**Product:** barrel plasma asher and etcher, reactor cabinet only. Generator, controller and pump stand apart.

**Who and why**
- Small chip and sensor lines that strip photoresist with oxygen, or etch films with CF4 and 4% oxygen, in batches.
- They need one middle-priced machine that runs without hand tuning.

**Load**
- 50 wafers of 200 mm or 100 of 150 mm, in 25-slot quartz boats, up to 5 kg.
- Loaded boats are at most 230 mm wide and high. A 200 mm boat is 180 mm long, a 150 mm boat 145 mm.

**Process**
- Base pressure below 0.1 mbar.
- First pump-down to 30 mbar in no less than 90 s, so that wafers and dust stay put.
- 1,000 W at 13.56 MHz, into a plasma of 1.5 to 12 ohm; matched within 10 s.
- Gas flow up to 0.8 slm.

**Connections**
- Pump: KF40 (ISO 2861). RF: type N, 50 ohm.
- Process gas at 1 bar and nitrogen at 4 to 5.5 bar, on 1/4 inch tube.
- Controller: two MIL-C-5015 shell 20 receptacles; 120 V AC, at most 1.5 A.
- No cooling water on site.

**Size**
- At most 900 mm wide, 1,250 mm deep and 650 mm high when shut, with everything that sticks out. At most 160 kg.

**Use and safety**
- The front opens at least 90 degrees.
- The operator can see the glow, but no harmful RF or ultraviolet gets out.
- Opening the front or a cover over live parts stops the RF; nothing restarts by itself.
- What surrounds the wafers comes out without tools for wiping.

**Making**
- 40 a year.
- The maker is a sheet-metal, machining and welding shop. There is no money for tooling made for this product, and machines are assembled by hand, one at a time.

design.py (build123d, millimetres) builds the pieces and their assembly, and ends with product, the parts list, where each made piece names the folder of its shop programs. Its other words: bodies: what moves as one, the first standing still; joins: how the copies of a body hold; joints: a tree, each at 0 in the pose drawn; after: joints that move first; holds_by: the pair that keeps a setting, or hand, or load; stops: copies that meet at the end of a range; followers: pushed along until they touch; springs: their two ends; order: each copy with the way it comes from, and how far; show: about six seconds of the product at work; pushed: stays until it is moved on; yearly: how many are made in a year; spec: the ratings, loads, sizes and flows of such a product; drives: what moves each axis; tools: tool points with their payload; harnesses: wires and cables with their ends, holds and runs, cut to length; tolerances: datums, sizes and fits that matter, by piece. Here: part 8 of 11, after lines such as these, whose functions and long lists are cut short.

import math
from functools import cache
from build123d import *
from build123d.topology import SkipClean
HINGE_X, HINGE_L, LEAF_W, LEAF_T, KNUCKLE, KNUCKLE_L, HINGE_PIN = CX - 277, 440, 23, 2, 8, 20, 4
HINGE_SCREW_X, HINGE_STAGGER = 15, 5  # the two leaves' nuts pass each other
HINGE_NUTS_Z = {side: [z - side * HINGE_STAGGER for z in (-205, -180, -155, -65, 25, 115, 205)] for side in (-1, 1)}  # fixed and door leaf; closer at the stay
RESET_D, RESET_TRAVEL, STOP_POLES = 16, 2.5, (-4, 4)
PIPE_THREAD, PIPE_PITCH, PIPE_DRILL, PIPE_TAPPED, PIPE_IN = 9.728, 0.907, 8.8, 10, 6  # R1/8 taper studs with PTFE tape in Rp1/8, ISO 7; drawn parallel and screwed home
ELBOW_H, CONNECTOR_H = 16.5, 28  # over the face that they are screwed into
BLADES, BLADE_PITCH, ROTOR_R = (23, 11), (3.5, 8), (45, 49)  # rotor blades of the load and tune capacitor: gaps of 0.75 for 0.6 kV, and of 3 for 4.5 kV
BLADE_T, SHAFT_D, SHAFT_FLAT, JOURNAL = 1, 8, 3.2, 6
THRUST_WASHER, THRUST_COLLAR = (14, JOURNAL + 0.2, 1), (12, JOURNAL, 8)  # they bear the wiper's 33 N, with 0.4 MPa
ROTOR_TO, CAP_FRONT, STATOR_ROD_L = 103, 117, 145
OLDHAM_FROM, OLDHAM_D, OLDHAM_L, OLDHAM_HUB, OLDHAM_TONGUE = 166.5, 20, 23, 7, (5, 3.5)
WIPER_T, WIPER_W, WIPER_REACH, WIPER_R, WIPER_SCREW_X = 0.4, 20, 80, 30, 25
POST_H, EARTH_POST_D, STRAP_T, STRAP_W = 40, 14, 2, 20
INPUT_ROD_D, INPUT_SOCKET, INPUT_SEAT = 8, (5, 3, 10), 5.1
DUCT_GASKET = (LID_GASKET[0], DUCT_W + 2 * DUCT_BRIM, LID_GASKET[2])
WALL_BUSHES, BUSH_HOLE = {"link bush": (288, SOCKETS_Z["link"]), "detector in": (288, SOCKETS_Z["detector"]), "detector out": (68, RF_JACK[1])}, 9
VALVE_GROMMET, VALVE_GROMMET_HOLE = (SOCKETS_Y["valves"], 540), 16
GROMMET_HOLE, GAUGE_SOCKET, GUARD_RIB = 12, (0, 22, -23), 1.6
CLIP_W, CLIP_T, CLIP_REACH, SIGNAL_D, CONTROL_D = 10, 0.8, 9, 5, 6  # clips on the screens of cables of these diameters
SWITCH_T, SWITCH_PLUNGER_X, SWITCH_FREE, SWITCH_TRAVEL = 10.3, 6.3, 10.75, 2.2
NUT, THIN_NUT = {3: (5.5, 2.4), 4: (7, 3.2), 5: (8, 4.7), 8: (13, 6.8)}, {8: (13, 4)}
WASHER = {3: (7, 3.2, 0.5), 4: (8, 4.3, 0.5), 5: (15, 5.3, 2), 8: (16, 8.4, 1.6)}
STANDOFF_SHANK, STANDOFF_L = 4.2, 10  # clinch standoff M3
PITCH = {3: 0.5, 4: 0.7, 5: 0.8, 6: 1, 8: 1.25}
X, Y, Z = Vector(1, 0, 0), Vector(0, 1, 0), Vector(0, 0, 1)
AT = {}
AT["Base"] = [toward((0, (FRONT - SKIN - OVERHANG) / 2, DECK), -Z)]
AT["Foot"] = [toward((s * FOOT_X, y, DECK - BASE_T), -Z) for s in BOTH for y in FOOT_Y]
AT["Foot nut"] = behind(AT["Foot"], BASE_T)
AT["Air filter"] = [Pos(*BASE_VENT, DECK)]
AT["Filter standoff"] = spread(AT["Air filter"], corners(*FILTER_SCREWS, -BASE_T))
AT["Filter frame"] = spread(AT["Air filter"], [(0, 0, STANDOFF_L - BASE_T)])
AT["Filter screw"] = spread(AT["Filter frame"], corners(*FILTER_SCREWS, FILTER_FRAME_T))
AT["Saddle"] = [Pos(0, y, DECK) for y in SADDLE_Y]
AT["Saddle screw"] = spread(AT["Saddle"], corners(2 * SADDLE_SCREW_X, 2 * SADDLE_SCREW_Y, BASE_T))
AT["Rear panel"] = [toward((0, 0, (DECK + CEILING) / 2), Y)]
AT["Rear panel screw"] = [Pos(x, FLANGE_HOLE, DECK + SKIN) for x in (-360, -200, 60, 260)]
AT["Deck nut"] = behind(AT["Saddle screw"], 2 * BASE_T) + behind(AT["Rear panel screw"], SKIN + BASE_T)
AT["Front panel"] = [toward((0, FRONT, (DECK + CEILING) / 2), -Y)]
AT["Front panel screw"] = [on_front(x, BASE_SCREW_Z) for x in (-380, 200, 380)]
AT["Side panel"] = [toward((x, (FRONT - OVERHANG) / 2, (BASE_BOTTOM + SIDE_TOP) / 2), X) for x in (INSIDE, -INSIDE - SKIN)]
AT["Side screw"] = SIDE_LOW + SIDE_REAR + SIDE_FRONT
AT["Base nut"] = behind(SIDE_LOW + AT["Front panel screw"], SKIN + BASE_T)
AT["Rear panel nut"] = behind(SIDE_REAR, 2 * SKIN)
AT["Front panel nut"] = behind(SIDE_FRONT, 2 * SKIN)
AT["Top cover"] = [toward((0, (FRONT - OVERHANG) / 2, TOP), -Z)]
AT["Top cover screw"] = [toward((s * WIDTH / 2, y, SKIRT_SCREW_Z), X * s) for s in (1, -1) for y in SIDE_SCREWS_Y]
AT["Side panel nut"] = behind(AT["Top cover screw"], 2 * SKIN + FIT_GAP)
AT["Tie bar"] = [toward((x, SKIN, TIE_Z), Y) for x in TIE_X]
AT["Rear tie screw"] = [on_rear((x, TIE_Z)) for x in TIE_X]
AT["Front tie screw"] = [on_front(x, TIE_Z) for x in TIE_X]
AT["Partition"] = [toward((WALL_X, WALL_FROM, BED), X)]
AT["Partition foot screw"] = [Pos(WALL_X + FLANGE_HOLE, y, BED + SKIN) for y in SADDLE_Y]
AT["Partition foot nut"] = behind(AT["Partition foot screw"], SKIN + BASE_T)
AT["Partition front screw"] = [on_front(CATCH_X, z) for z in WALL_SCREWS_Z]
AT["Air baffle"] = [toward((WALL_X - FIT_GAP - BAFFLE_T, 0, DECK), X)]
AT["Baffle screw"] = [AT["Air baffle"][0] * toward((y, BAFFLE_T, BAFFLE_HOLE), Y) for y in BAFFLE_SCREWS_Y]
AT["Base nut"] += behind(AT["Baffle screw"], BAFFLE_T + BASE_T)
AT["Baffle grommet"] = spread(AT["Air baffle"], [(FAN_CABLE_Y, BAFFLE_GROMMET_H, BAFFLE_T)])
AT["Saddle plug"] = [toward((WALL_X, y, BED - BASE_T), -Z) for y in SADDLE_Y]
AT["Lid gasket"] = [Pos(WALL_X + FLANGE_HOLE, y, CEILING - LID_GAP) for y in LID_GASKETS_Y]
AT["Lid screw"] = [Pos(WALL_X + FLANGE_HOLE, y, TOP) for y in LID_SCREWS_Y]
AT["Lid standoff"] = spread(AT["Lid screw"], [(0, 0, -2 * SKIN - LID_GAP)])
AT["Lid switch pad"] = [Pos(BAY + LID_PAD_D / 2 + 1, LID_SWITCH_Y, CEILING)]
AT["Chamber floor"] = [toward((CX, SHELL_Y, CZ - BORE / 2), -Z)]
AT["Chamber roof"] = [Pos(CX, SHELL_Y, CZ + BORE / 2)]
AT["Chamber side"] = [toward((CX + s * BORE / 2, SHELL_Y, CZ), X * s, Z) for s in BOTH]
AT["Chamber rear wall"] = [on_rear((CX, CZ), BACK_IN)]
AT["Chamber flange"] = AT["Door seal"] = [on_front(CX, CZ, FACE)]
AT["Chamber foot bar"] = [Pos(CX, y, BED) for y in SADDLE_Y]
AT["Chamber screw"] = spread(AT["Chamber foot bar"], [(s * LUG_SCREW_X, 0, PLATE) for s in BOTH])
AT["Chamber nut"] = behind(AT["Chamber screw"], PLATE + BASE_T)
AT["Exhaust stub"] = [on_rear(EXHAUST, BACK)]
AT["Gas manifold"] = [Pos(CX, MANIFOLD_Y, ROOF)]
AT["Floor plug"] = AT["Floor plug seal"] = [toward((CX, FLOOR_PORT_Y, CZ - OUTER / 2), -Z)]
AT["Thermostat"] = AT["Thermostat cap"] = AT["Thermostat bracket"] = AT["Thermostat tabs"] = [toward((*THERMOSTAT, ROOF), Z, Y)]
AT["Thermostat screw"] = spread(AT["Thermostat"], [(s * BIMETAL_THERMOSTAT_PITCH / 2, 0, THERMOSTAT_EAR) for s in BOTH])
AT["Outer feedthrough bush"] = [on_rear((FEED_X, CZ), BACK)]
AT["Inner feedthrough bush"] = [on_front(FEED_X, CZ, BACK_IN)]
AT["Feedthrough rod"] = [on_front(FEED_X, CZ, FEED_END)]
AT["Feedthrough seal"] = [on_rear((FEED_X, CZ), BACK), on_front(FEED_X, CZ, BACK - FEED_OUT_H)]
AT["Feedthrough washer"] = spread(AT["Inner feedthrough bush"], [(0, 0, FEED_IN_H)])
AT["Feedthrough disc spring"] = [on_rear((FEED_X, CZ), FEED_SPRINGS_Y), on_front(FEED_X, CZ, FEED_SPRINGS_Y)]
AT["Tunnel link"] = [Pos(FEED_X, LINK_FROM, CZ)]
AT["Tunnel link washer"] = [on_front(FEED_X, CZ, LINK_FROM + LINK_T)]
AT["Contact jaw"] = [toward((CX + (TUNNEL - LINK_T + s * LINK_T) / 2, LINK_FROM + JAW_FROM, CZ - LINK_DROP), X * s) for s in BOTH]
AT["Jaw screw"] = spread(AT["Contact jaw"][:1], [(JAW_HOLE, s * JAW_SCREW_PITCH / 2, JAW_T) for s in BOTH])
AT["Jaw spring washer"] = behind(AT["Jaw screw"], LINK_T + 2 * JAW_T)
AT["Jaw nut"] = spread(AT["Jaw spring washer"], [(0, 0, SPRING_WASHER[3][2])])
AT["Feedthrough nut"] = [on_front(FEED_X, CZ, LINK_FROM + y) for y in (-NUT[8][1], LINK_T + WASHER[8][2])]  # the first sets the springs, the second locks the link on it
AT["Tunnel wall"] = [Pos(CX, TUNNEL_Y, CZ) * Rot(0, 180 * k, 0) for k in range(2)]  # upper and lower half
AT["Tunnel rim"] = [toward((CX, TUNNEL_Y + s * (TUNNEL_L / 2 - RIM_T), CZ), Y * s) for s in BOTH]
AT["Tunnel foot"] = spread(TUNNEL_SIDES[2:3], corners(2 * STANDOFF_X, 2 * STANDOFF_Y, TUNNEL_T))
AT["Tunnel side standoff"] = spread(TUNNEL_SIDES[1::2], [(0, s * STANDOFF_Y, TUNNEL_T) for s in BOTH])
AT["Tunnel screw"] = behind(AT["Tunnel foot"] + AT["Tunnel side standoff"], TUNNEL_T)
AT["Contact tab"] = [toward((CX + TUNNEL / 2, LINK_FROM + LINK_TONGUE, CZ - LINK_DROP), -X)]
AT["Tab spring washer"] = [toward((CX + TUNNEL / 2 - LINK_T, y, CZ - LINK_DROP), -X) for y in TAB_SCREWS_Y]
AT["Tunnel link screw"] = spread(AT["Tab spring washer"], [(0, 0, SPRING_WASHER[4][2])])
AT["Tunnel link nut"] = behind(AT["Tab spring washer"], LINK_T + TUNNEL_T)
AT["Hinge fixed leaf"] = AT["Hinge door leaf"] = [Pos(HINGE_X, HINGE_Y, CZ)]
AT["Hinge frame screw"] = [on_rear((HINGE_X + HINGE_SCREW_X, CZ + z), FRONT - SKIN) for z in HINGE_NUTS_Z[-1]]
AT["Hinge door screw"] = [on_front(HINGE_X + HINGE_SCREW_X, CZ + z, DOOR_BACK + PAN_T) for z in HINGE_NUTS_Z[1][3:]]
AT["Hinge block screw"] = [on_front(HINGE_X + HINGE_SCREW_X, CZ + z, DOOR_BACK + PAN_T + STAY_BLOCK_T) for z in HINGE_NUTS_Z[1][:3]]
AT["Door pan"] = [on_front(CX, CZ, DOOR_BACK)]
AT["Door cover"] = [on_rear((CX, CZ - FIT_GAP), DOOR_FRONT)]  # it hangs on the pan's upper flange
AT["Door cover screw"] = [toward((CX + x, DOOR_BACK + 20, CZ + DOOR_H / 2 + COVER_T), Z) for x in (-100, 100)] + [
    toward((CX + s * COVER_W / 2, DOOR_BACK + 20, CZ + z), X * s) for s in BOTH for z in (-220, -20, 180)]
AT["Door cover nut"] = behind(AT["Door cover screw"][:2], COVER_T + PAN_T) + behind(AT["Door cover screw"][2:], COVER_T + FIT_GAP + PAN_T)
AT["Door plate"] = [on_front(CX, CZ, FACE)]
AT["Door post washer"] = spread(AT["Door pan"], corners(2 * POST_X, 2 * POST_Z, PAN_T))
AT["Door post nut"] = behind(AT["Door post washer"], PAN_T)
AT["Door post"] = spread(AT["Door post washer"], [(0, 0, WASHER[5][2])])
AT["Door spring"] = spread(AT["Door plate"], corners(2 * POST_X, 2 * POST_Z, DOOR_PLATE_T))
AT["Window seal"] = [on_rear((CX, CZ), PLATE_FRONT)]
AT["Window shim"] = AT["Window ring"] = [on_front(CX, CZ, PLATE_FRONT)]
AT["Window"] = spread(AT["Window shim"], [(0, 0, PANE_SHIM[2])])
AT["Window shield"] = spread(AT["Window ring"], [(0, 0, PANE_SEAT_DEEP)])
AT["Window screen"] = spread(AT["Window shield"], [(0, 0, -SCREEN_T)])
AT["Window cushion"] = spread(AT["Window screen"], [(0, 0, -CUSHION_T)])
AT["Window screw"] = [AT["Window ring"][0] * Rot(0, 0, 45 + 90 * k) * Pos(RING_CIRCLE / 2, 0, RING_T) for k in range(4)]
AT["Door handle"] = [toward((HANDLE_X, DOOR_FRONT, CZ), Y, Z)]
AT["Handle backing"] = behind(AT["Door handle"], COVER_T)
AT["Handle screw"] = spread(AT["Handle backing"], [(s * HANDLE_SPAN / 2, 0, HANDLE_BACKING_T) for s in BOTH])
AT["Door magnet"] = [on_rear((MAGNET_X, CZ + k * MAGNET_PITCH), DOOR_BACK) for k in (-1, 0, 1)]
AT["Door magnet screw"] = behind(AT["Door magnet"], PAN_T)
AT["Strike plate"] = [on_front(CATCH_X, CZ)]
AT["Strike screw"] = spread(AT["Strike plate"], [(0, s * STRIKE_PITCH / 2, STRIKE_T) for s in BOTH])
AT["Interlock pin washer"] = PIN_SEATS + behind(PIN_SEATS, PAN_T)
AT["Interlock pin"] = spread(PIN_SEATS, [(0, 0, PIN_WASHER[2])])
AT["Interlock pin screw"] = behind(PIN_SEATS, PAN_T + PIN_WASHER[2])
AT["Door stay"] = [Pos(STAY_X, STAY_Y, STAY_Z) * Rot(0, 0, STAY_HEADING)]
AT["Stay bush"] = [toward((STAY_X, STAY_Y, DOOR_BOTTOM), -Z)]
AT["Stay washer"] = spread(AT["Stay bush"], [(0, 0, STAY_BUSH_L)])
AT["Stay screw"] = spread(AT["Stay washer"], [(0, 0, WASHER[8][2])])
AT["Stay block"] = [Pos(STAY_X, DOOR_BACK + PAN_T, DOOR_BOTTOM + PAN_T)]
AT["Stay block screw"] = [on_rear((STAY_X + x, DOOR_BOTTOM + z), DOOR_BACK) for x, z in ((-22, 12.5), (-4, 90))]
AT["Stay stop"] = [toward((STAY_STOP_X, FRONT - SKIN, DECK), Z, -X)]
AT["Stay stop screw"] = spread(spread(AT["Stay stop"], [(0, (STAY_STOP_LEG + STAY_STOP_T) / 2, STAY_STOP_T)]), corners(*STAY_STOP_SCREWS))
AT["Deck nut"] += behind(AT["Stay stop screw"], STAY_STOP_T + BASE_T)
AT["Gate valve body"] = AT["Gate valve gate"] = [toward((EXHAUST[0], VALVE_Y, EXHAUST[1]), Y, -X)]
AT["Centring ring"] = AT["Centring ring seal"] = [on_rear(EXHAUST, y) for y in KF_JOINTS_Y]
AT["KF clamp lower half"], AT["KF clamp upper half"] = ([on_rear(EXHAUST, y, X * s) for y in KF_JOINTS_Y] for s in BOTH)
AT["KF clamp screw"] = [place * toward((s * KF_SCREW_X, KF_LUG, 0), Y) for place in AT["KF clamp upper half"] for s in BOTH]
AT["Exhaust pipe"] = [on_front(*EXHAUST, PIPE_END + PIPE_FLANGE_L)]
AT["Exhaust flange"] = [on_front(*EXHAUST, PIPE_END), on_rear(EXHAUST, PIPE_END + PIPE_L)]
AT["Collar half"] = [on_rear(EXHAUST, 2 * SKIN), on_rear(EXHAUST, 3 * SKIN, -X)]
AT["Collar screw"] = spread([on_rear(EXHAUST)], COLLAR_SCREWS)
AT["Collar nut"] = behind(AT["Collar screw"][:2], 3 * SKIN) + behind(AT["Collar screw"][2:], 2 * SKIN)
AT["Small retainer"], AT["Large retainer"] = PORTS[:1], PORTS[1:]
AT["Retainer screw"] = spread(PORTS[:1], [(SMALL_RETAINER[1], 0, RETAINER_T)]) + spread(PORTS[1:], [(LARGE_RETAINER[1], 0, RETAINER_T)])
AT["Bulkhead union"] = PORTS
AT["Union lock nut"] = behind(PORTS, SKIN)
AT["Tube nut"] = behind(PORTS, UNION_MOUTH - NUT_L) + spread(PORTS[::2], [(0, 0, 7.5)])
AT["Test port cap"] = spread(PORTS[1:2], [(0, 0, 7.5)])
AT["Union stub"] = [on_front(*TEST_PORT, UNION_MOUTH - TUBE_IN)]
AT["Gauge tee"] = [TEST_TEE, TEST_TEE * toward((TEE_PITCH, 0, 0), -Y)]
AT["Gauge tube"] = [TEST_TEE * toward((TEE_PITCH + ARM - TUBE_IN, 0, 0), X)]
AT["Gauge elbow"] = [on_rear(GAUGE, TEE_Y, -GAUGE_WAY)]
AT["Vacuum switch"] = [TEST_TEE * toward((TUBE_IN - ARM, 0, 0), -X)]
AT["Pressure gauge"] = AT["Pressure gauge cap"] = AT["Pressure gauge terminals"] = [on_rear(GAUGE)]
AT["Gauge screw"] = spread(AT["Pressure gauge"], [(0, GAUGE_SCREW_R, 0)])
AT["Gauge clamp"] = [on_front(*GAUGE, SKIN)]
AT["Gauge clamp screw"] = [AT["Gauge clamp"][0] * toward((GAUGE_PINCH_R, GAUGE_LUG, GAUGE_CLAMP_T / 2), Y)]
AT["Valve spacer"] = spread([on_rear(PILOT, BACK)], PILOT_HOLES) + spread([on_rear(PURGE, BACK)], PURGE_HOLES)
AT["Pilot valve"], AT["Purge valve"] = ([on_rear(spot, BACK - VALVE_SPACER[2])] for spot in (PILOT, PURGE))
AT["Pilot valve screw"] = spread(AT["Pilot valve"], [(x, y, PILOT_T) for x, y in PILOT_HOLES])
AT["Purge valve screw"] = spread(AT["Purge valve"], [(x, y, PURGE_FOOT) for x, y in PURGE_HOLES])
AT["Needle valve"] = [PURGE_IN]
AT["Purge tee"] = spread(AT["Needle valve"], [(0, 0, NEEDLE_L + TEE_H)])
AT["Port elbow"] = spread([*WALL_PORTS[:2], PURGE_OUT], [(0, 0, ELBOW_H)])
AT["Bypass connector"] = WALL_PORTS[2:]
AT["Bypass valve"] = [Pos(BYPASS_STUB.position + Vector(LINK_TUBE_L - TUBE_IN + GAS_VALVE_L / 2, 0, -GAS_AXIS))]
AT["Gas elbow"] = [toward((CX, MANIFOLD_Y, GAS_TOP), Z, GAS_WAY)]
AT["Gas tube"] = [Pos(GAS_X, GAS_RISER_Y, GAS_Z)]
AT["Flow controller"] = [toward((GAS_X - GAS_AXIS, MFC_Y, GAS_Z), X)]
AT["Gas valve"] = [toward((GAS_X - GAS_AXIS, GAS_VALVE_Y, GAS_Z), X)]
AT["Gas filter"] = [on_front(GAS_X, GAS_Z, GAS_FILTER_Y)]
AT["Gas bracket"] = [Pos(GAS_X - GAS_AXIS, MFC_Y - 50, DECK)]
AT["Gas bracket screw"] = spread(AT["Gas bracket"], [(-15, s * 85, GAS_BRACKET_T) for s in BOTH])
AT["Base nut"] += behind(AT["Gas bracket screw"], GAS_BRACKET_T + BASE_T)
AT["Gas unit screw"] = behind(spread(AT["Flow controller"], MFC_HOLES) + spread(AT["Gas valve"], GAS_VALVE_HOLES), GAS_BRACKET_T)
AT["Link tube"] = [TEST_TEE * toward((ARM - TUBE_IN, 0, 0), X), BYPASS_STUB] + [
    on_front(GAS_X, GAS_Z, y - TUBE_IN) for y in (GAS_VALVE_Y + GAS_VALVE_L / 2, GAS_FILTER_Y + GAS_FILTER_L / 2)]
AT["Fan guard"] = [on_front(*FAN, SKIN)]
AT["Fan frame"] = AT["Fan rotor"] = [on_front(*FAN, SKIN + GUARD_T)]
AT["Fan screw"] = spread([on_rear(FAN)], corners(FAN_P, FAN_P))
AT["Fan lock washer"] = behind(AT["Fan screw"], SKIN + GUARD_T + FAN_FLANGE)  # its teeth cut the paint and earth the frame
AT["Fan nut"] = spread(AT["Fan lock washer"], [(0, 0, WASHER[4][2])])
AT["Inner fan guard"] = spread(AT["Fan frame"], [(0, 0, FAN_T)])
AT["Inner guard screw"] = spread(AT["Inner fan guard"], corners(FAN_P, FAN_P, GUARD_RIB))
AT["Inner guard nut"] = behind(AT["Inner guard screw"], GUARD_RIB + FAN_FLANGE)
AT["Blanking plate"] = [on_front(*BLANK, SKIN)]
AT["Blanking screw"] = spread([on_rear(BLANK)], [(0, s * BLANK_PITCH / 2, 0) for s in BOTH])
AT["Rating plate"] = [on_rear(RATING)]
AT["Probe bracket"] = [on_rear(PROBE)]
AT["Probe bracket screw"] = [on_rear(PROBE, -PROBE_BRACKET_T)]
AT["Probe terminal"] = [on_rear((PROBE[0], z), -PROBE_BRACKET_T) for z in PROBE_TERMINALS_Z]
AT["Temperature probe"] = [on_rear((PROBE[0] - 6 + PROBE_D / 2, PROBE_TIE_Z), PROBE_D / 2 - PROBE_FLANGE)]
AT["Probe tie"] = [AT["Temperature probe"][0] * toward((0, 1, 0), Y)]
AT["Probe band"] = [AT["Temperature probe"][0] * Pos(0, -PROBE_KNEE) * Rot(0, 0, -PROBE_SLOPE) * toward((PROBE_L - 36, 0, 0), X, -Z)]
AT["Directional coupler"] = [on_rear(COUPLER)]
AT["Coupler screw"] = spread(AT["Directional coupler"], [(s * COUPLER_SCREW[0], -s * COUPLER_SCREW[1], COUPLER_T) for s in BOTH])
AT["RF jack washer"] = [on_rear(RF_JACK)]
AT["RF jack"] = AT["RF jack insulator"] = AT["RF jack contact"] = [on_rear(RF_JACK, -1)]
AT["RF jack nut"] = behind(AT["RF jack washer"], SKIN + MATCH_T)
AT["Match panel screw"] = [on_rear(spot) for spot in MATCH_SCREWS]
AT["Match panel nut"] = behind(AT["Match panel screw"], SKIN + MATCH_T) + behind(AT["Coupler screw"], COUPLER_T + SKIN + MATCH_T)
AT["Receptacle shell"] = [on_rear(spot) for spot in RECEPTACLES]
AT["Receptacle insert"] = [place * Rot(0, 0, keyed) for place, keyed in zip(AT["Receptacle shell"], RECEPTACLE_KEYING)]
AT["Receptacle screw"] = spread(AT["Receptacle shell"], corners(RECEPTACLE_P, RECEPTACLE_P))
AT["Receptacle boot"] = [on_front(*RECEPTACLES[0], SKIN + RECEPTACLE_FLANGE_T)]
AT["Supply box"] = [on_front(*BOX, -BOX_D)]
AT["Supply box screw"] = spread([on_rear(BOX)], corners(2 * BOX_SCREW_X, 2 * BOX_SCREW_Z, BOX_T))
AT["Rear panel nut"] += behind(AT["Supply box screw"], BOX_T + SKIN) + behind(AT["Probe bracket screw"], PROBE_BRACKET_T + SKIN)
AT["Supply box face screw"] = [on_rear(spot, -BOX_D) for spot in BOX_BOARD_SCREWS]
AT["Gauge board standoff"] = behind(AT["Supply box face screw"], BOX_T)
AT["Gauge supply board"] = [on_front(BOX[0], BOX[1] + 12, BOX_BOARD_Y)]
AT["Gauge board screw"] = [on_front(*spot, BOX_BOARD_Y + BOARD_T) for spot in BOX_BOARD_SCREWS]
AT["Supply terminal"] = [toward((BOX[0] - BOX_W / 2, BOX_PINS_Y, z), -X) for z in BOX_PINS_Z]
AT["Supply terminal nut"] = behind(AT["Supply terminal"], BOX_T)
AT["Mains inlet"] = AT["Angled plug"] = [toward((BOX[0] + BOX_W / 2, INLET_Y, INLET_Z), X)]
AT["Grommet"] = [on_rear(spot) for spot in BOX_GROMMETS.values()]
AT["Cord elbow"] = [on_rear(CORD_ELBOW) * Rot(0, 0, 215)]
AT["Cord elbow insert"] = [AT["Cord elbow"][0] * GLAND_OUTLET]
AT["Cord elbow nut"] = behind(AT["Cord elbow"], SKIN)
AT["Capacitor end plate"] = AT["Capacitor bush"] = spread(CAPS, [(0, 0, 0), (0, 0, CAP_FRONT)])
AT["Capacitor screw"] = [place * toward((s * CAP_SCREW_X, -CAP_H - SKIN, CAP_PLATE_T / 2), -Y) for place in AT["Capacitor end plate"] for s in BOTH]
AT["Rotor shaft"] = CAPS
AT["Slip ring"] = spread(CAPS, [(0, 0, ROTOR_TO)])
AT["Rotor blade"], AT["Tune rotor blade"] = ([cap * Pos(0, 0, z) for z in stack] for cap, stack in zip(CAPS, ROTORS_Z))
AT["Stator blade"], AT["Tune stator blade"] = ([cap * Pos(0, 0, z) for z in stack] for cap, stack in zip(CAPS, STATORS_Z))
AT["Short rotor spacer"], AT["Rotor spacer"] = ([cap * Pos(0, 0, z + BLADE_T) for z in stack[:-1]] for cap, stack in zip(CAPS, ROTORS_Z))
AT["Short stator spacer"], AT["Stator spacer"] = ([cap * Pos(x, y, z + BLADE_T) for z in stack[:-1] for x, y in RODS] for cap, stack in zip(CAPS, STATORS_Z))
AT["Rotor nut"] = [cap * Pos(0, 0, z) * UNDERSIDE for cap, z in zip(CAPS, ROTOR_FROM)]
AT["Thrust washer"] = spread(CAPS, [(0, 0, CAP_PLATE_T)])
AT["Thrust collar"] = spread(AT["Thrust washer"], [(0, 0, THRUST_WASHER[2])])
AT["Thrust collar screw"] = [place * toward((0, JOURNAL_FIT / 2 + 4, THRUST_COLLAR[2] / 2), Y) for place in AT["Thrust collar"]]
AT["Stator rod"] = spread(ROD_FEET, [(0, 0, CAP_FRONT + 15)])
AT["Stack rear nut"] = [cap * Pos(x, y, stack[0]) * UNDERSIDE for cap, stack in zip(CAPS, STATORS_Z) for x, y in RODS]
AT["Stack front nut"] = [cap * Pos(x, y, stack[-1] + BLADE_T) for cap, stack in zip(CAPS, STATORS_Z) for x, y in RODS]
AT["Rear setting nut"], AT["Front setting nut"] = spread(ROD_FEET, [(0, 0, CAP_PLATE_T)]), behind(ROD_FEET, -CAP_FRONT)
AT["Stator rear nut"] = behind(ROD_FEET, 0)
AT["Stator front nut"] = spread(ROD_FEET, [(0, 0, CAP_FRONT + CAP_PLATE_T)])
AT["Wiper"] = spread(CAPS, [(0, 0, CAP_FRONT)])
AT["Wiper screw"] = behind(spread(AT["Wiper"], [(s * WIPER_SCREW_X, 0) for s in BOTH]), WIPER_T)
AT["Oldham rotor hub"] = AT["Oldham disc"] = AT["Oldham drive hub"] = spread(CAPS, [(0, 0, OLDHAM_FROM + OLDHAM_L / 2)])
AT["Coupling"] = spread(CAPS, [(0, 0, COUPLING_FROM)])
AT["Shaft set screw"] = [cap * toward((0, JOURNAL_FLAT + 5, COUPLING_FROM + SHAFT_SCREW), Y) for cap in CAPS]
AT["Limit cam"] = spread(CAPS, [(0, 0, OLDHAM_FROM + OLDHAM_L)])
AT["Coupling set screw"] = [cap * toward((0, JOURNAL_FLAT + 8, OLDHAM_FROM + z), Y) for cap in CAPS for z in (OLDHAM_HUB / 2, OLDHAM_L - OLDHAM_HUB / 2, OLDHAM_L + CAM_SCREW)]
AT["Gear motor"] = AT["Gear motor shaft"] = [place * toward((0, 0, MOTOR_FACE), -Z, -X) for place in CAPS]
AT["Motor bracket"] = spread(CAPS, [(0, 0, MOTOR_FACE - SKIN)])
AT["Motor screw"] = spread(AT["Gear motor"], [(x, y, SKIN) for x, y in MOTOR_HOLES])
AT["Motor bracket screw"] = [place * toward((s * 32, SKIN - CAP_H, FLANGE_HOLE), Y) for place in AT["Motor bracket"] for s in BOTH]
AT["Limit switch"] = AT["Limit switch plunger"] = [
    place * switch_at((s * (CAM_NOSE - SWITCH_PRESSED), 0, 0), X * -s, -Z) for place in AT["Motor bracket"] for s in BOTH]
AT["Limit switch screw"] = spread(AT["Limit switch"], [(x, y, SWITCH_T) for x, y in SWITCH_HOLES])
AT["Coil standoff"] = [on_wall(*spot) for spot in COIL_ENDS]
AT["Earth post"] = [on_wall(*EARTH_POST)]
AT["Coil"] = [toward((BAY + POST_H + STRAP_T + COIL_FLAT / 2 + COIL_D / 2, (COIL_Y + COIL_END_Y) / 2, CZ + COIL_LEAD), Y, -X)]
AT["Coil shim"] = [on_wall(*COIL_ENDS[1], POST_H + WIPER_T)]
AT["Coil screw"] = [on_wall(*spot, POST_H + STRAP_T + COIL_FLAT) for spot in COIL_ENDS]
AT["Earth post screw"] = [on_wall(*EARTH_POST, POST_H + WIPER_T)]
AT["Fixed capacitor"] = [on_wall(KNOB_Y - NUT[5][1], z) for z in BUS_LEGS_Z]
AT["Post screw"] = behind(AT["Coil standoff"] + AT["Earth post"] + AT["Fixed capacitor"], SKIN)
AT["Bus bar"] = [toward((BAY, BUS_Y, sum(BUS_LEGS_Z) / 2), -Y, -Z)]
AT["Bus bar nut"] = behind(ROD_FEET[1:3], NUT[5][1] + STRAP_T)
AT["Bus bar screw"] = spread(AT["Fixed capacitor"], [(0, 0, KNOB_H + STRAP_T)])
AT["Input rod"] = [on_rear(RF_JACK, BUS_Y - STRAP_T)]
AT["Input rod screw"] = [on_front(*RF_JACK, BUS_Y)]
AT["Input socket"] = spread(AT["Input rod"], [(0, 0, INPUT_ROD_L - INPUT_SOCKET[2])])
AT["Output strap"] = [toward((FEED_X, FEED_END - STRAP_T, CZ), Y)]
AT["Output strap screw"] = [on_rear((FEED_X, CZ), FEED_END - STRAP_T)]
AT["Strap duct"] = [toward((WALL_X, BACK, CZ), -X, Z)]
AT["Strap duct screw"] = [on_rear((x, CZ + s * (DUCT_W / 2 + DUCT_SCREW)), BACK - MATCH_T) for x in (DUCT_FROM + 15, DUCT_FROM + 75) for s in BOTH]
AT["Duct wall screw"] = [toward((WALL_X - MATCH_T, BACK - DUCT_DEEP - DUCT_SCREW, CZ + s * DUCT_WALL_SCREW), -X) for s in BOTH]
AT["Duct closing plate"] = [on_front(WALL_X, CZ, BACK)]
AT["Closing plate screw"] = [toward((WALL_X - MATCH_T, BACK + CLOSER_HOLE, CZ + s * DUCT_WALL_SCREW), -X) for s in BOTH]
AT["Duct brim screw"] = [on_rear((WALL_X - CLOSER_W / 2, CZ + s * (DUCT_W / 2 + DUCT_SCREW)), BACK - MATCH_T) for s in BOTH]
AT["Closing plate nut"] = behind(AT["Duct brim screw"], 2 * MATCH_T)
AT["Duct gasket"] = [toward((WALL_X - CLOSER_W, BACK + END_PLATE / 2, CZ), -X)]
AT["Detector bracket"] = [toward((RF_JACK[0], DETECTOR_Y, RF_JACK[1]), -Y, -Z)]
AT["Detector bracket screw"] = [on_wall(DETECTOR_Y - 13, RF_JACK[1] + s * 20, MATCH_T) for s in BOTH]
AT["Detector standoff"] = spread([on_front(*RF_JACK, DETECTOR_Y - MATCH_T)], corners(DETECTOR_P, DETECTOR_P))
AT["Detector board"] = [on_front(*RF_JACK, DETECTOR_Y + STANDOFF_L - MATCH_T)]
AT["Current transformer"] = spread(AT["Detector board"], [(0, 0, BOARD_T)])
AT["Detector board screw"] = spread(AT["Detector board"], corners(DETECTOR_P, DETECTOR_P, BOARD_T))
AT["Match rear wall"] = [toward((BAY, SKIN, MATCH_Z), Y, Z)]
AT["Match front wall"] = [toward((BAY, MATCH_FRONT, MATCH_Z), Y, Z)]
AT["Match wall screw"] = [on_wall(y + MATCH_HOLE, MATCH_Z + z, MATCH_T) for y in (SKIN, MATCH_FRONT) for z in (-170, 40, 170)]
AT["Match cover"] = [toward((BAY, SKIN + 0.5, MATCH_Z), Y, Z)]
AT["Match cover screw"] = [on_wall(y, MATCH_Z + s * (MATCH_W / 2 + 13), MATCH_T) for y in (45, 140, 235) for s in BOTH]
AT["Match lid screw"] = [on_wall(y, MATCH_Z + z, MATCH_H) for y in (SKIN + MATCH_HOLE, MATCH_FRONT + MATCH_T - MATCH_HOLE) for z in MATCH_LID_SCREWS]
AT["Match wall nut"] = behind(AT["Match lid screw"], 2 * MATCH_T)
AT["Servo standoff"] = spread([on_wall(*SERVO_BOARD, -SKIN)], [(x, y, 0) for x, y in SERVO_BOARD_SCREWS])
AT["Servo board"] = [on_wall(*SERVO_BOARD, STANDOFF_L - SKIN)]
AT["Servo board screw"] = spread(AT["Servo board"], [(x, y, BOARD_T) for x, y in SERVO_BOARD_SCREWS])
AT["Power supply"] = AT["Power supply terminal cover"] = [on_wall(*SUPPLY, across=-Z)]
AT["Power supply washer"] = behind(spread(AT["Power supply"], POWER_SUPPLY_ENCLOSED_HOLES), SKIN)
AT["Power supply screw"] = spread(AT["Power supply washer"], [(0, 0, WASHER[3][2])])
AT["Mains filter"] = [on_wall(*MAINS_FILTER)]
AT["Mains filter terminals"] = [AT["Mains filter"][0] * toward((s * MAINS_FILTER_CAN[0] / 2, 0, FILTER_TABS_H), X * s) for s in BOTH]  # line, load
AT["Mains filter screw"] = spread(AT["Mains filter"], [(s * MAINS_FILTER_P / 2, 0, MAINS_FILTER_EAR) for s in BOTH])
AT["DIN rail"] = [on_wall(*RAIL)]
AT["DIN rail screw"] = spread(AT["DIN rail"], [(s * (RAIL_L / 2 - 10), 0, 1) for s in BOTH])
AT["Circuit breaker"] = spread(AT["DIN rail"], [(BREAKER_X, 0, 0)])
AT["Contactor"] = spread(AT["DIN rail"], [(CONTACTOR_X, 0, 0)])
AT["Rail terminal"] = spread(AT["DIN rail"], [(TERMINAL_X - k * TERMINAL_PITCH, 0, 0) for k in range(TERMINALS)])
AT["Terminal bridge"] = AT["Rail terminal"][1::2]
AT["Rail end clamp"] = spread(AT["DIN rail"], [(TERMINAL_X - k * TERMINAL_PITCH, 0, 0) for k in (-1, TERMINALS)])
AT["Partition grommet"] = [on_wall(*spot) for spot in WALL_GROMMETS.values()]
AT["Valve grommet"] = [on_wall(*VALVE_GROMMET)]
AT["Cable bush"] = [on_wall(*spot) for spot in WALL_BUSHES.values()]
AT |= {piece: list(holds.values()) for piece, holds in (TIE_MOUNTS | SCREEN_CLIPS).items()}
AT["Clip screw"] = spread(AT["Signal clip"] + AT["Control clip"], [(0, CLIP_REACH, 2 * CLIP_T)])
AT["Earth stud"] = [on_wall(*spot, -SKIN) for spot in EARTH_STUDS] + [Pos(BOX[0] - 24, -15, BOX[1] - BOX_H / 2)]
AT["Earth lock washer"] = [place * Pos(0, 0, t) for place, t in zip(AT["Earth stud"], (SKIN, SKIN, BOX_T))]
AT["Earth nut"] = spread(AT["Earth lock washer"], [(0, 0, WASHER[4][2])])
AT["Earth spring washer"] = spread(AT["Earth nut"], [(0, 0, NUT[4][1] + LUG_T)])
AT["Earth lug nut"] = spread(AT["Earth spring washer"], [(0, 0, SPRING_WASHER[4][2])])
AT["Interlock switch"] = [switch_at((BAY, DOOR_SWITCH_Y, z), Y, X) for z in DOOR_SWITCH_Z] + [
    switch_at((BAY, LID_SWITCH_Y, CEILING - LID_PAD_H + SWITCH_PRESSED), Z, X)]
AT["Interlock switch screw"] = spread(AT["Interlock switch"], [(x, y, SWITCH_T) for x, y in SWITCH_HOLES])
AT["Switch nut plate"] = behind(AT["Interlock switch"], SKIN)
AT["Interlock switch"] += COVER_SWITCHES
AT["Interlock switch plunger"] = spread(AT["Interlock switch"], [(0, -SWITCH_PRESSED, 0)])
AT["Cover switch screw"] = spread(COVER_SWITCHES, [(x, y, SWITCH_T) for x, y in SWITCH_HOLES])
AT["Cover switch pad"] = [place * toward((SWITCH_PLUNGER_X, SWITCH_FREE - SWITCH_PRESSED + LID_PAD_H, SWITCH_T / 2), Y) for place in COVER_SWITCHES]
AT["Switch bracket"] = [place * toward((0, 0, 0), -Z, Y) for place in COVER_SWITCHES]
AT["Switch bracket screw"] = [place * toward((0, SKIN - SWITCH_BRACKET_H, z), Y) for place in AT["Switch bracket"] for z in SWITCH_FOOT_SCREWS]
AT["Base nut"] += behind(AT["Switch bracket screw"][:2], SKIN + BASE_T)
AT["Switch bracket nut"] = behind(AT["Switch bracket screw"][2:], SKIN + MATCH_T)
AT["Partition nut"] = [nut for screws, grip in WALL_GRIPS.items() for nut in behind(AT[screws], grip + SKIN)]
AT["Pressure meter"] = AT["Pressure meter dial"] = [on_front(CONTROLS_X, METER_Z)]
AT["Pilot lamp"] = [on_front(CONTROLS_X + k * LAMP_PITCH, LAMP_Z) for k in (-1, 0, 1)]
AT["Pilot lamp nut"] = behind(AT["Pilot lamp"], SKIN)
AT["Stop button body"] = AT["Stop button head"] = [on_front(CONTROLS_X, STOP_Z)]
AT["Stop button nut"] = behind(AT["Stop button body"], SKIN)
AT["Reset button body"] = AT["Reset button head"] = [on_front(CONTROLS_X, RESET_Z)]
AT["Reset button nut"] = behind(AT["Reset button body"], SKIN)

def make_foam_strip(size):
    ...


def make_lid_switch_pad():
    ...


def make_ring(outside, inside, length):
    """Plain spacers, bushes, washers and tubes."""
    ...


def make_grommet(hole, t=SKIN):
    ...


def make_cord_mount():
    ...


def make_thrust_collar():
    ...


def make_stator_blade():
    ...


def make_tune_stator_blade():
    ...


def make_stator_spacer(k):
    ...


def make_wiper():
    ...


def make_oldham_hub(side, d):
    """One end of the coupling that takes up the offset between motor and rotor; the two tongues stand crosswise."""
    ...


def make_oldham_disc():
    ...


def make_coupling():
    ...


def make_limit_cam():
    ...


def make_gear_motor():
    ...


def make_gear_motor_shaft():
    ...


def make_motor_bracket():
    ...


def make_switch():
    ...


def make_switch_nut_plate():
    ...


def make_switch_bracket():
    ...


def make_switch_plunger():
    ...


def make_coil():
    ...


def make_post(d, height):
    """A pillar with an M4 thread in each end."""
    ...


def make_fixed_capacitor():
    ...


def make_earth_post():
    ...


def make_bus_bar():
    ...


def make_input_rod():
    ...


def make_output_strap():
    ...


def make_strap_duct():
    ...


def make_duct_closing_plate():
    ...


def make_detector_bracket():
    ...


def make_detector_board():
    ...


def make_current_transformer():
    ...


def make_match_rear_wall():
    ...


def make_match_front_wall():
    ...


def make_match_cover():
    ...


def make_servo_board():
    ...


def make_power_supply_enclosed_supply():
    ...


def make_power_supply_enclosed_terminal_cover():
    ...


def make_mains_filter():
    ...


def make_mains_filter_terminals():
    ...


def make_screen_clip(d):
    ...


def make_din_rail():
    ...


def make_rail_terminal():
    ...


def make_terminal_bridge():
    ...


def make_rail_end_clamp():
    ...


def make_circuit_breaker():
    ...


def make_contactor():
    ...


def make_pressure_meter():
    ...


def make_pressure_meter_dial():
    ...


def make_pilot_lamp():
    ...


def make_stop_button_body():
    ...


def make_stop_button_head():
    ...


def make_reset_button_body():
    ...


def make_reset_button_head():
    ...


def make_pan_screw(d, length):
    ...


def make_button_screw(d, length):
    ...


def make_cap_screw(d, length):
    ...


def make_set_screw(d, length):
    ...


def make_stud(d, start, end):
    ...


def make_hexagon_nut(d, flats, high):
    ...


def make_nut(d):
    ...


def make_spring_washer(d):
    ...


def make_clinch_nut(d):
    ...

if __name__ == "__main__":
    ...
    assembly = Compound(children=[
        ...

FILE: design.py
        *[place * make_hexagon_nut(8, *THIN_NUT[8]) for place in AT["Rotor nut"]],  # Rotor nut
        *[place * make_ring(*THRUST_WASHER) for place in AT["Thrust washer"]],  # Thrust washer
        *[place * make_thrust_collar() for place in AT["Thrust collar"]],  # Thrust collar
        *[place * make_set_screw(4, 4) for place in AT["Thrust collar screw"]],  # Thrust collar screw
        *[place * make_stator_blade() for place in AT["Stator blade"]],  # Stator blade
        *[place * make_tune_stator_blade() for place in AT["Tune stator blade"]],  # Tune stator blade
        *[place * make_stator_spacer(0) for place in AT["Short stator spacer"]],  # Short stator spacer
        *[place * make_stator_spacer(1) for place in AT["Stator spacer"]],  # Stator spacer
        *[place * make_stud(5, -STATOR_ROD_L, 0) for place in AT["Stator rod"]],  # Stator rod
        *[place * make_nut(5) for place in AT["Stack rear nut"]],  # Stack rear nut
        *[place * make_nut(5) for place in AT["Stack front nut"]],  # Stack front nut
        *[place * make_nut(5) for place in AT["Rear setting nut"]],  # Rear setting nut
        *[place * make_nut(5) for place in AT["Front setting nut"]],  # Front setting nut
        *[place * make_nut(5) for place in AT["Stator rear nut"]],  # Stator rear nut
        *[place * make_nut(5) for place in AT["Stator front nut"]],  # Stator front nut
        *[place * make_wiper() for place in AT["Wiper"]],  # Wiper
        *[place * make_pan_screw(3, 8) for place in AT["Wiper screw"]],  # Wiper screw
        *[place * make_oldham_hub(-1, SHAFT_D) for place in AT["Oldham rotor hub"]],  # Oldham rotor hub
        *[place * make_oldham_disc() for place in AT["Oldham disc"]],  # Oldham disc
        *[place * make_oldham_hub(1, JOURNAL) for place in AT["Oldham drive hub"]],  # Oldham drive hub
        *[place * make_coupling() for place in AT["Coupling"]],  # Coupling
        *[place * make_set_screw(3, 5) for place in AT["Shaft set screw"]],  # Shaft set screw
        *[place * make_limit_cam() for place in AT["Limit cam"]],  # Limit cam
        *[place * make_set_screw(3, 8) for place in AT["Coupling set screw"]],  # Coupling set screw
        *[place * make_gear_motor() for place in AT["Gear motor"]],  # Gear motor
        *[place * make_gear_motor_shaft() for place in AT["Gear motor shaft"]],  # Gear motor shaft
        *[place * make_motor_bracket() for place in AT["Motor bracket"]],  # Motor bracket
        *[place * make_pan_screw(3, 6) for place in AT["Motor screw"]],  # Motor screw
        *[place * make_pan_screw(4, 8) for place in AT["Motor bracket screw"]],  # Motor bracket screw
        *[place * make_switch() for place in AT["Limit switch"]],  # Limit switch
        *[place * make_switch_plunger() for place in AT["Limit switch plunger"]],  # Limit switch plunger
        *[place * make_pan_screw(3, 16) for place in AT["Limit switch screw"]],  # Limit switch screw
        *[place * make_post(16, POST_H) for place in AT["Coil standoff"]],  # Coil standoff
        *[place * make_earth_post() for place in AT["Earth post"]],  # Earth post
        *[place * make_coil() for place in AT["Coil"]],  # Coil
        *[place * make_ring(12, 4.3, STRAP_T - WIPER_T) for place in AT["Coil shim"]],  # Coil shim
        *[place * make_pan_screw(4, 12) for place in AT["Coil screw"]],  # Coil screw
        *[place * make_pan_screw(4, 8) for place in AT["Earth post screw"]],  # Earth post screw
        *[place * make_fixed_capacitor() for place in AT["Fixed capacitor"]],  # Fixed capacitor
        *[place * make_button_screw(4, 10) for place in AT["Post screw"]],  # Post screw
        *[place * make_bus_bar() for place in AT["Bus bar"]],  # Bus bar
        *[place * make_nut(5) for place in AT["Bus bar nut"]],  # Bus bar nut
        *[place * make_pan_screw(4, 8) for place in AT["Bus bar screw"]],  # Bus bar screw
        *[place * make_input_rod() for place in AT["Input rod"]],  # Input rod
        *[place * make_ring(*INPUT_SOCKET) for place in AT["Input socket"]],  # Input socket
        *[place * make_pan_screw(4, 8) for place in AT["Input rod screw"]],  # Input rod screw
        *[place * make_output_strap() for place in AT["Output strap"]],  # Output strap
        *[place * make_pan_screw(4, 8) for place in AT["Output strap screw"]],  # Output strap screw
        *[place * make_strap_duct() for place in AT["Strap duct"]],  # Strap duct
        *[place * make_pan_screw(4, 8) for place in AT["Strap duct screw"]],  # Strap duct screw
        *[place * make_button_screw(4, 8) for place in AT["Duct wall screw"]],  # Duct wall screw
        *[place * make_duct_closing_plate() for place in AT["Duct closing plate"]],  # Duct closing plate
        *[place * make_button_screw(4, 8) for place in AT["Closing plate screw"]],  # Closing plate screw
        *[place * make_clinch_nut(4) for place in AT["Closing plate nut"]],  # Closing plate nut
        *[place * make_pan_screw(4, 8) for place in AT["Duct brim screw"]],  # Duct brim screw
        *[place * make_foam_strip(DUCT_GASKET) for place in AT["Duct gasket"]],  # Duct gasket
        *[place * make_detector_bracket() for place in AT["Detector bracket"]],  # Detector bracket

        *[place * make_button_screw(4, 8) for place in AT["Detector bracket screw"]],  # Detector bracket screw
        *[place * make_ring(STANDOFF_SHANK, 3, STANDOFF_L) for place in AT["Detector standoff"]],  # Detector standoff
        *[place * make_detector_board() for place in AT["Detector board"]],  # Detector board
        *[place * make_current_transformer() for place in AT["Current transformer"]],  # Current transformer
        *[place * make_cap_screw(3, 8) for place in AT["Detector board screw"]],  # Detector board screw
        *[place * make_match_rear_wall() for place in AT["Match rear wall"]],  # Match rear wall
        *[place * make_match_front_wall() for place in AT["Match front wall"]],  # Match front wall
        *[place * make_button_screw(4, 8) for place in AT["Match wall screw"]],  # Match wall screw
        *[place * make_clinch_nut(4) for place in AT["Match wall nut"]],  # Match wall nut
        *[place * make_match_cover() for place in AT["Match cover"]],  # Match cover
        *[place * make_button_screw(4, 8) for place in AT["Match cover screw"]],  # Match cover screw
        *[place * make_button_screw(4, 10) for place in AT["Match lid screw"]],  # Match lid screw
        *[place * make_ring(STANDOFF_SHANK, 3, STANDOFF_L) for place in AT["Servo standoff"]],  # Servo standoff
        *[place * make_servo_board() for place in AT["Servo board"]],  # Servo board
        *[place * make_pan_screw(3, 6) for place in AT["Servo board screw"]],  # Servo board screw
        *[place * make_power_supply_enclosed_supply() for place in AT["Power supply"]],  # Power supply
        *[place * make_power_supply_enclosed_terminal_cover() for place in AT["Power supply terminal cover"]],  # Power supply terminal cover
        *[place * make_ring(*WASHER[3]) for place in AT["Power supply washer"]],  # Power supply washer
        *[place * make_pan_screw(3, 5) for place in AT["Power supply screw"]],  # Power supply screw
        *[place * make_mains_filter() for place in AT["Mains filter"]],  # Mains filter
        *[place * make_mains_filter_terminals() for place in AT["Mains filter terminals"]],  # Mains filter terminals
        *[place * make_button_screw(4, 6) for place in AT["Mains filter screw"]],  # Mains filter screw
        *[place * make_din_rail() for place in AT["DIN rail"]],  # DIN rail
        *[place * make_button_screw(4, 6) for place in AT["DIN rail screw"]],  # DIN rail screw
        *[place * make_circuit_breaker() for place in AT["Circuit breaker"]],  # Circuit breaker
        *[place * make_contactor() for place in AT["Contactor"]],  # Contactor
        *[place * make_rail_terminal() for place in AT["Rail terminal"]],  # Rail terminal
        *[place * make_terminal_bridge() for place in AT["Terminal bridge"]],  # Terminal bridge
        *[place * make_rail_end_clamp() for place in AT["Rail end clamp"]],  # Rail end clamp
        *[place * make_grommet(GROMMET_HOLE) for place in AT["Partition grommet"]],  # Partition grommet
        *[place * make_grommet(VALVE_GROMMET_HOLE) for place in AT["Valve grommet"]],  # Valve grommet
        *[place * make_grommet(BUSH_HOLE) for place in AT["Cable bush"]],  # Cable bush
        *[place * make_screen_clip(SIGNAL_D) for place in AT["Signal clip"]],  # Signal clip
        *[place * make_screen_clip(CONTROL_D) for place in AT["Control clip"]],  # Control clip
        *[place * make_button_screw(4, 8) for place in AT["Clip screw"]],  # Clip screw
        *[place * make_cord_mount() for place in AT["Bracket tie mount"]],  # Bracket tie mount
        *[place * make_cord_mount() for place in AT["Wall back tie mount"]],  # Wall back tie mount
        *[place * make_cord_mount() for place in AT["Front tie mount"]],  # Front tie mount
        *[place * make_cord_mount() for place in AT["Rear tie mount"]],  # Rear tie mount
        *[place * make_cord_mount() for place in AT["Base tie mount"]],  # Base tie mount
        *[place * make_cord_mount() for place in AT["Saddle tie mount"]],  # Saddle tie mount
        *[place * make_cord_mount() for place in AT["Wall tie mount"]],  # Wall tie mount
        *[place * make_cord_mount() for place in AT["Cover tie mount"]],  # Cover tie mount
        *[place * make_stud(4, 0, 16) for place in AT["Earth stud"]],  # Earth stud
        *[place * make_ring(*WASHER[4]) for place in AT["Earth lock washer"]],  # Earth lock washer
        *[place * make_nut(4) for place in AT["Earth nut"]],  # Earth nut
        *[place * make_spring_washer(4) for place in AT["Earth spring washer"]],  # Earth spring washer
        *[place * make_nut(4) for place in AT["Earth lug nut"]],  # Earth lug nut
        *[place * make_switch() for place in AT["Interlock switch"]],  # Interlock switch
        *[place * make_switch_plunger() for place in AT["Interlock switch plunger"]],  # Interlock switch plunger
        *[place * make_pan_screw(3, 20) for place in AT["Interlock switch screw"]],  # Interlock switch screw
        *[place * make_switch_nut_plate() for place in AT["Switch nut plate"]],  # Switch nut plate
        *[place * make_switch_bracket() for place in AT["Switch bracket"]],  # Switch bracket
        *[place * make_pan_screw(4, 8) for place in AT["Switch bracket screw"]],  # Switch bracket screw
        *[place * make_clinch_nut(4) for place in AT["Switch bracket nut"]],  # Switch bracket nut
        *[place * make_pan_screw(3, 16) for place in AT["Cover switch screw"]],  # Cover switch screw
        *[place * make_lid_switch_pad() for place in AT["Cover switch pad"]],  # Cover switch pad
        *[place * make_pressure_meter() for place in AT["Pressure meter"]],  # Pressure meter
        *[place * make_pressure_meter_dial() for place in AT["Pressure meter dial"]],  # Pressure meter dial
        *[place * make_pilot_lamp() for place in AT["Pilot lamp"]],  # Pilot lamp
        *[place * make_hexagon_nut(12, 15, 2.5) for place in AT["Pilot lamp nut"]],  # Pilot lamp nut
        *[place * make_stop_button_body() for place in AT["Stop button body"]],  # Stop button body
        *[place * make_stop_button_head() for place in AT["Stop button head"]],  # Stop button head
        *[place * make_hexagon_nut(22, 27, 6) for place in AT["Stop button nut"]],  # Stop button nut
        *[place * make_reset_button_body() for place in AT["Reset button body"]],  # Reset button body
        *[place * make_reset_button_head() for place in AT["Reset button head"]],  # Reset button head
        *[place * make_hexagon_nut(RESET_D, 18, 3) for place in AT["Reset button nut"]],  # Reset button nut
    ])


# The product

def made(material, finish):
    return {"material": material, "finish": finish}


def bought(name, material, finish, grams, *threads):
    return {"bought": name, "material": material, "finish": finish, "grams": grams} | ({"threads": list(threads)} if threads else {})


def standard(name, finish="stainless"):
    return {"bought": name, "finish": finish}


def locked(name, finish="stainless"):
    """Screws that the door's shutting or a motor shakes are bought with a locking patch."""
    return standard(f"{name} thread lock", finish)


def male(d, pitch, start, end):
    return {"male": True, "d": d, "pitch": pitch, "from": [0, 0, start], "to": [0, 0, end]}


def female(d, pitch, start, end):
    return male(d, pitch, start, end) | {"male": False}


def tapped(d, at, start, end):
    return {"male": False, "d": d, "pitch": PITCH[d], "from": [at[0], at[1], start], "to": [at[0], at[1], end]}


def leaf_threads(side):
    return [{"male": False, "d": 4, "pitch": 0.7, "from": [HINGE_SCREW_X, side * KNUCKLE / 2, z], "to": [HINGE_SCREW_X, 0, z]} for z in HINGE_NUTS_Z[side]]


def cross_thread(d, outside, inside, z):
    return {"male": False, "d": d, "pitch": PITCH[d], "from": [0, outside / 2, z], "to": [0, inside / 2, z]}


def hub_thread(side, d):
    return cross_thread(3, OLDHAM_D, d, side * (OLDHAM_L - OLDHAM_HUB) / 2)


def copies(*names):
    """All copies of these pieces; a copy's or a group's own name stands for itself."""
    return [copy for name in names for copy in ([f"{name}-{k + 1}" for k in range(len(AT[name]))] if name in AT else [name])]


def half(k, *names):
    """The copies that belong to the first (0) or second (1) of two like units."""
    return [copy for name in names for copy in copies(name)[k * len(AT[name]) // 2:(k + 1) * len(AT[name]) // 2]]


def joined(how, host, *names):
    return [[copy, host, how] for copy in copies(*names)]


def first(*names):
    return {"put": copies(*names)}


def put(way, travel, *names):
    return {"put": copies(*names), "from": [round(v, 6) for v in way], "travel": travel}


def lead(moves, *names):
    """Put in by several moves, listed from its place outward."""
    return {"put": copies(*names), "path": [list(move) for move in moves]}


def fit(travel, *names):
    """Steps for copies that come in along their own z, such as screws and nuts."""
    ways = {}
    for copy in copies(*names):
        piece, _, number = copy.rpartition("-")
        ways.setdefault(tuple(round(v, 6) for v in AT[piece][int(number) - 1].z_axis.direction), []).append(copy)
    return [put(way, travel, *group) for way, group in ways.items()]


def group(name, *steps):
    return {"group": name, "steps": list(steps)}


def capacitor_steps(k, name):
    """Rotor and stator are stacked and clamped apart, meshed, and closed by the two plates."""
    rotor_blades, rotor_spacers = copies(ROTOR_BLADES[k])[::-1], copies(ROTOR_SPACERS[k])[::-1]
    stator_blades, stator_spacers = copies(STATOR_BLADES[k]), copies(STATOR_SPACERS[k])
    plates, bushes = half(k, "Capacitor end plate"), half(k, "Capacitor bush")
    rotor = [first(*half(k, "Rotor shaft")), put(Y, 45, *half(k, "Slip ring")), put(-Y, 110, rotor_blades[0])]
    for spacer, blade in zip(rotor_spacers, rotor_blades[1:]):
        rotor += [put(-Y, 110, spacer), put(-Y, 110, blade)]
    stator = [first(stator_blades[-1]), put(Y, 140, *half(k, "Stator rod")), *fit(40, *half(k, "Stack front nut"))]
    for j in reversed(range(BLADES[k])):
        stator += [put(-Y, 130, *stator_spacers[2 * j:2 * j + 2]), put(-Y, 130, stator_blades[j])]
    stator += [*fit(45, *half(k, "Stack rear nut")), put(-Y, 40, *half(k, "Rear setting nut")), put(Y, 40, *half(k, "Front setting nut"))]
    return [
        group(f"{name} rotor", *rotor, *fit(35, *half(k, "Rotor nut")), put(-Y, 25, *half(k, "Thrust collar")), *fit(20, *half(k, "Thrust collar screw"))),
        group(f"{name} rear plate", first(plates[0]), put(Y, 15, bushes[0])),
        group(f"{name} front plate", first(plates[1]), put(Y, 15, bushes[1]), put(-Y, 20, *half(k, "Wiper")), *fit(20, *half(k, "Wiper screw"))),
        group(f"{name} capacitor", *stator, put(X, 100, f"@{name} rotor"), put(-Y, 20, *half(k, "Thrust washer")), put(-Y, 30, f"@{name} rear plate"), put(Y, 60, f"@{name} front plate"),
              *fit(20, *half(k, "Stator rear nut", "Stator front nut"))),
        group(f"{name} drive", first(*half(k, "Motor bracket")), put(Y, 50, *half(k, "Gear motor", "Gear motor shaft")), *fit(30, *half(k, "Motor screw")),
              put(-Y, 30, *half(k, "Limit cam")), put(-Y, 20, *half(k, *OLDHAM_PARTS)), put(-Y, 20, *half(k, "Coupling")), *fit(20, *half(k, "Coupling set screw")),
              *[put(-Y, 90, *unit) for unit in zip(half(k, "Limit switch"), half(k, "Limit switch plunger"))], *fit(90, *half(k, "Limit switch screw"))),
    ]


def cover_switch_group(k, name):
    unit = [f"{piece}-{k + 4}" for piece in ("Interlock switch", "Interlock switch plunger")]
    return group(name, first(*half(k, "Switch bracket")), *fit(20, *unit), *fit(25, *half(k, "Cover switch screw")))


def kf_clamp_steps(k):
    return [lead([-Z * 60, -Y * 200], *half(k, "KF clamp lower half")), put(Z, 400, *half(k, "KF clamp upper half")), *fit(400, *half(k, "KF clamp screw"))]


def earth_steps(k, names):
    """An earth stud is pressed in and bonded to its sheet; once its wire is laid, the ring is locked on it."""
    way = AT["Earth stud"][k].z_axis.direction
    return [lead([-way * 25] if name == "Earth stud" else [way * 25, Y * 40], f"{name}-{k + 1}") for name in names]

def slide_of(name, body, plunger, travel):
    """The joint of a microswitch's plunger."""
    return {"name": name, "type": "slide", "on": "frame", "moves": body, "at": (plunger * Pos(SWITCH_PLUNGER_X, SWITCH_FREE, SWITCH_T / 2)).position,
            "axis": -plunger.y_axis.direction, "range": travel}


CREAM, BLACK, OCHRE = "#e6e0c8 paint", "#1d1f24 paint", "#8c7a4a paint"
SHEET, ALLOY = made("aluminium 5052-H32", "aluminium"), made("aluminium 6061-T6", "aluminium")
GALVANISED, STAINLESS, TUBE = made("galvanised steel DX51D", "zinc steel"), made("stainless steel 304", "stainless"), made("stainless steel 316L", "stainless")
BRASS, COPPER = made("brass C360", "silver"), made("copper", "silver")
CERAMIC, BOARD = made("ceramic machinable", "#e9e3c6 plastic"), made("FR4", "green plastic")
HINGE = "piano hinge 46 x 2, 440 long, stainless, black, with M4 nuts welded to its leaves"
GATE_VALVE = "vacuum gate valve KF40, air cylinder 40 x 45 to open, spring to close"
CENTRING_RING = "centring ring KF40, stainless, with FKM O-ring 42 x 5"
KF_CLAMP = "KF40 clamp in two halves, bolted"
PRESSURE_GAUGE = "capacitance gauge 10 Torr, 1/4 tube stub, plus and minus 15 V"
MAINS_FAN = "axial fan 120 x 120 x 38 with shaded-pole motor, 115 V 20 W, 185 m3/h"
N_JACK = "type N bulkhead jack, 50 ohm"
RECEPTACLE = "box receptacle MIL-C-5015, shell 20, 17 pins, rear mounting, flange tapped M3"
GEAR_MOTOR = "gear motor 37 mm, 12 V, 10 rpm, 1 N m"
MICROSWITCH = "snap-action microswitch V3, plunger, 5 A 250 V, tabs 4.8"
SIGNAL_SWITCH = "snap-action microswitch V3, plunger, gold contacts 0.1 A 30 V, tabs 4.8"
METER = "panel meter 72 x 72, 0 to 10 V, snap-in"
STOP_BUTTON = "emergency stop button 22 mm, twist release, 2 NC, 24 V 2 A"
RESET_BUTTON = "panel push button 16 mm, momentary, 1 NO, 24 V 2 A"
TIE_MOUNT = bought("self-adhesive cable tie mount 19 x 19", "PA6", "white plastic", 1)
GROMMET = bought("rubber grommet 8 in a hole of 12", "rubber EPDM", "black rubber", 1)
LOCK_WASHER = bought("serrated lock washer M4, DIN 6798", "stainless steel 304", "stainless", 0.2)
SPLIT_WASHER = bought("spring lock washer M4, DIN 127 B, 4.1 x 7.6 x 0.9", "stainless spring steel 301", "stainless", 0.2)
DISC_THERMOSTAT = "bimetal disc thermostat, 100 C, opens when hot, 10 A"
POWER_SUPPLY = "enclosed power supply 24 V 50 W, 2.2 A, 99 x 82 x 30"
LINE_FILTER = "mains RFI filter 250 V 3 A, chassis mount, tabs 6.3"
FEEDTHROUGH_TERMINAL = bought("feedthrough terminal 1 nF 100 V, M4", "brass", "nickel", 1.5, male(4, 0.7, -5, 0))
MALE_ELBOW = bought("male compression elbow, 1/4 tube, R1/8", "stainless steel 316", "stainless", 42, male(PIPE_THREAD, PIPE_PITCH, -ELBOW_H - PIPE_IN, -ELBOW_H))
OLDHAM = "Oldham coupling 20 x 23, bores 6 and 8, 1.2 N m, for 1.5 of offset and 3 degrees"
ELBOW_GLAND = "elbow cable gland M16, swept, with cap nut and clamping insert for cords of 4 to 7, EN 62444 anchorage"

PIECES = {
    "Base": GALVANISED,
    "Foot": bought("rubber machine foot 50 x 35, stud M6, 70 kg", "rubber NR", "black rubber", 80, male(6, 1, -8, 0)),
    "Foot nut": standard("CLINCH M6"),
    "Air filter": bought("air filter mat 200 x 290 x 8, open-cell foam, 30 ppi, punched", "PU foam", "black rubber", 14),
    "Filter standoff": standard("STANDOFF M3x10"),
    "Filter frame": SHEET,
    "Filter screw": standard("ISO7045 M3x6"),
    "Saddle": GALVANISED,
    "Saddle screw": standard("ISO4762 M5x10"),
    "Deck nut": standard("CLINCH M5"),
    "Base nut": standard("CLINCH M4"),
    "Rear panel": SHEET,
    "Rear panel screw": standard("ISO4762 M5x10"),
    "Rear panel nut": standard("CLINCH M4"),
    "Front panel": made("aluminium 5052-H32", BLACK),
    "Front panel screw": standard("ISO7380 M4x10", "blackened steel"),
    "Front panel nut": standard("CLINCH M4"),
    "Side panel": made("aluminium 5052-H32", CREAM),
    "Side screw": standard("ISO7380 M4x10"),
    "Side panel nut": standard("CLINCH M4"),
    "Top cover": made("aluminium 5052-H32", CREAM),
    "Top cover screw": standard("ISO7380 M4x10"),
    "Lid screw": standard("ISO10642 M3x8"),
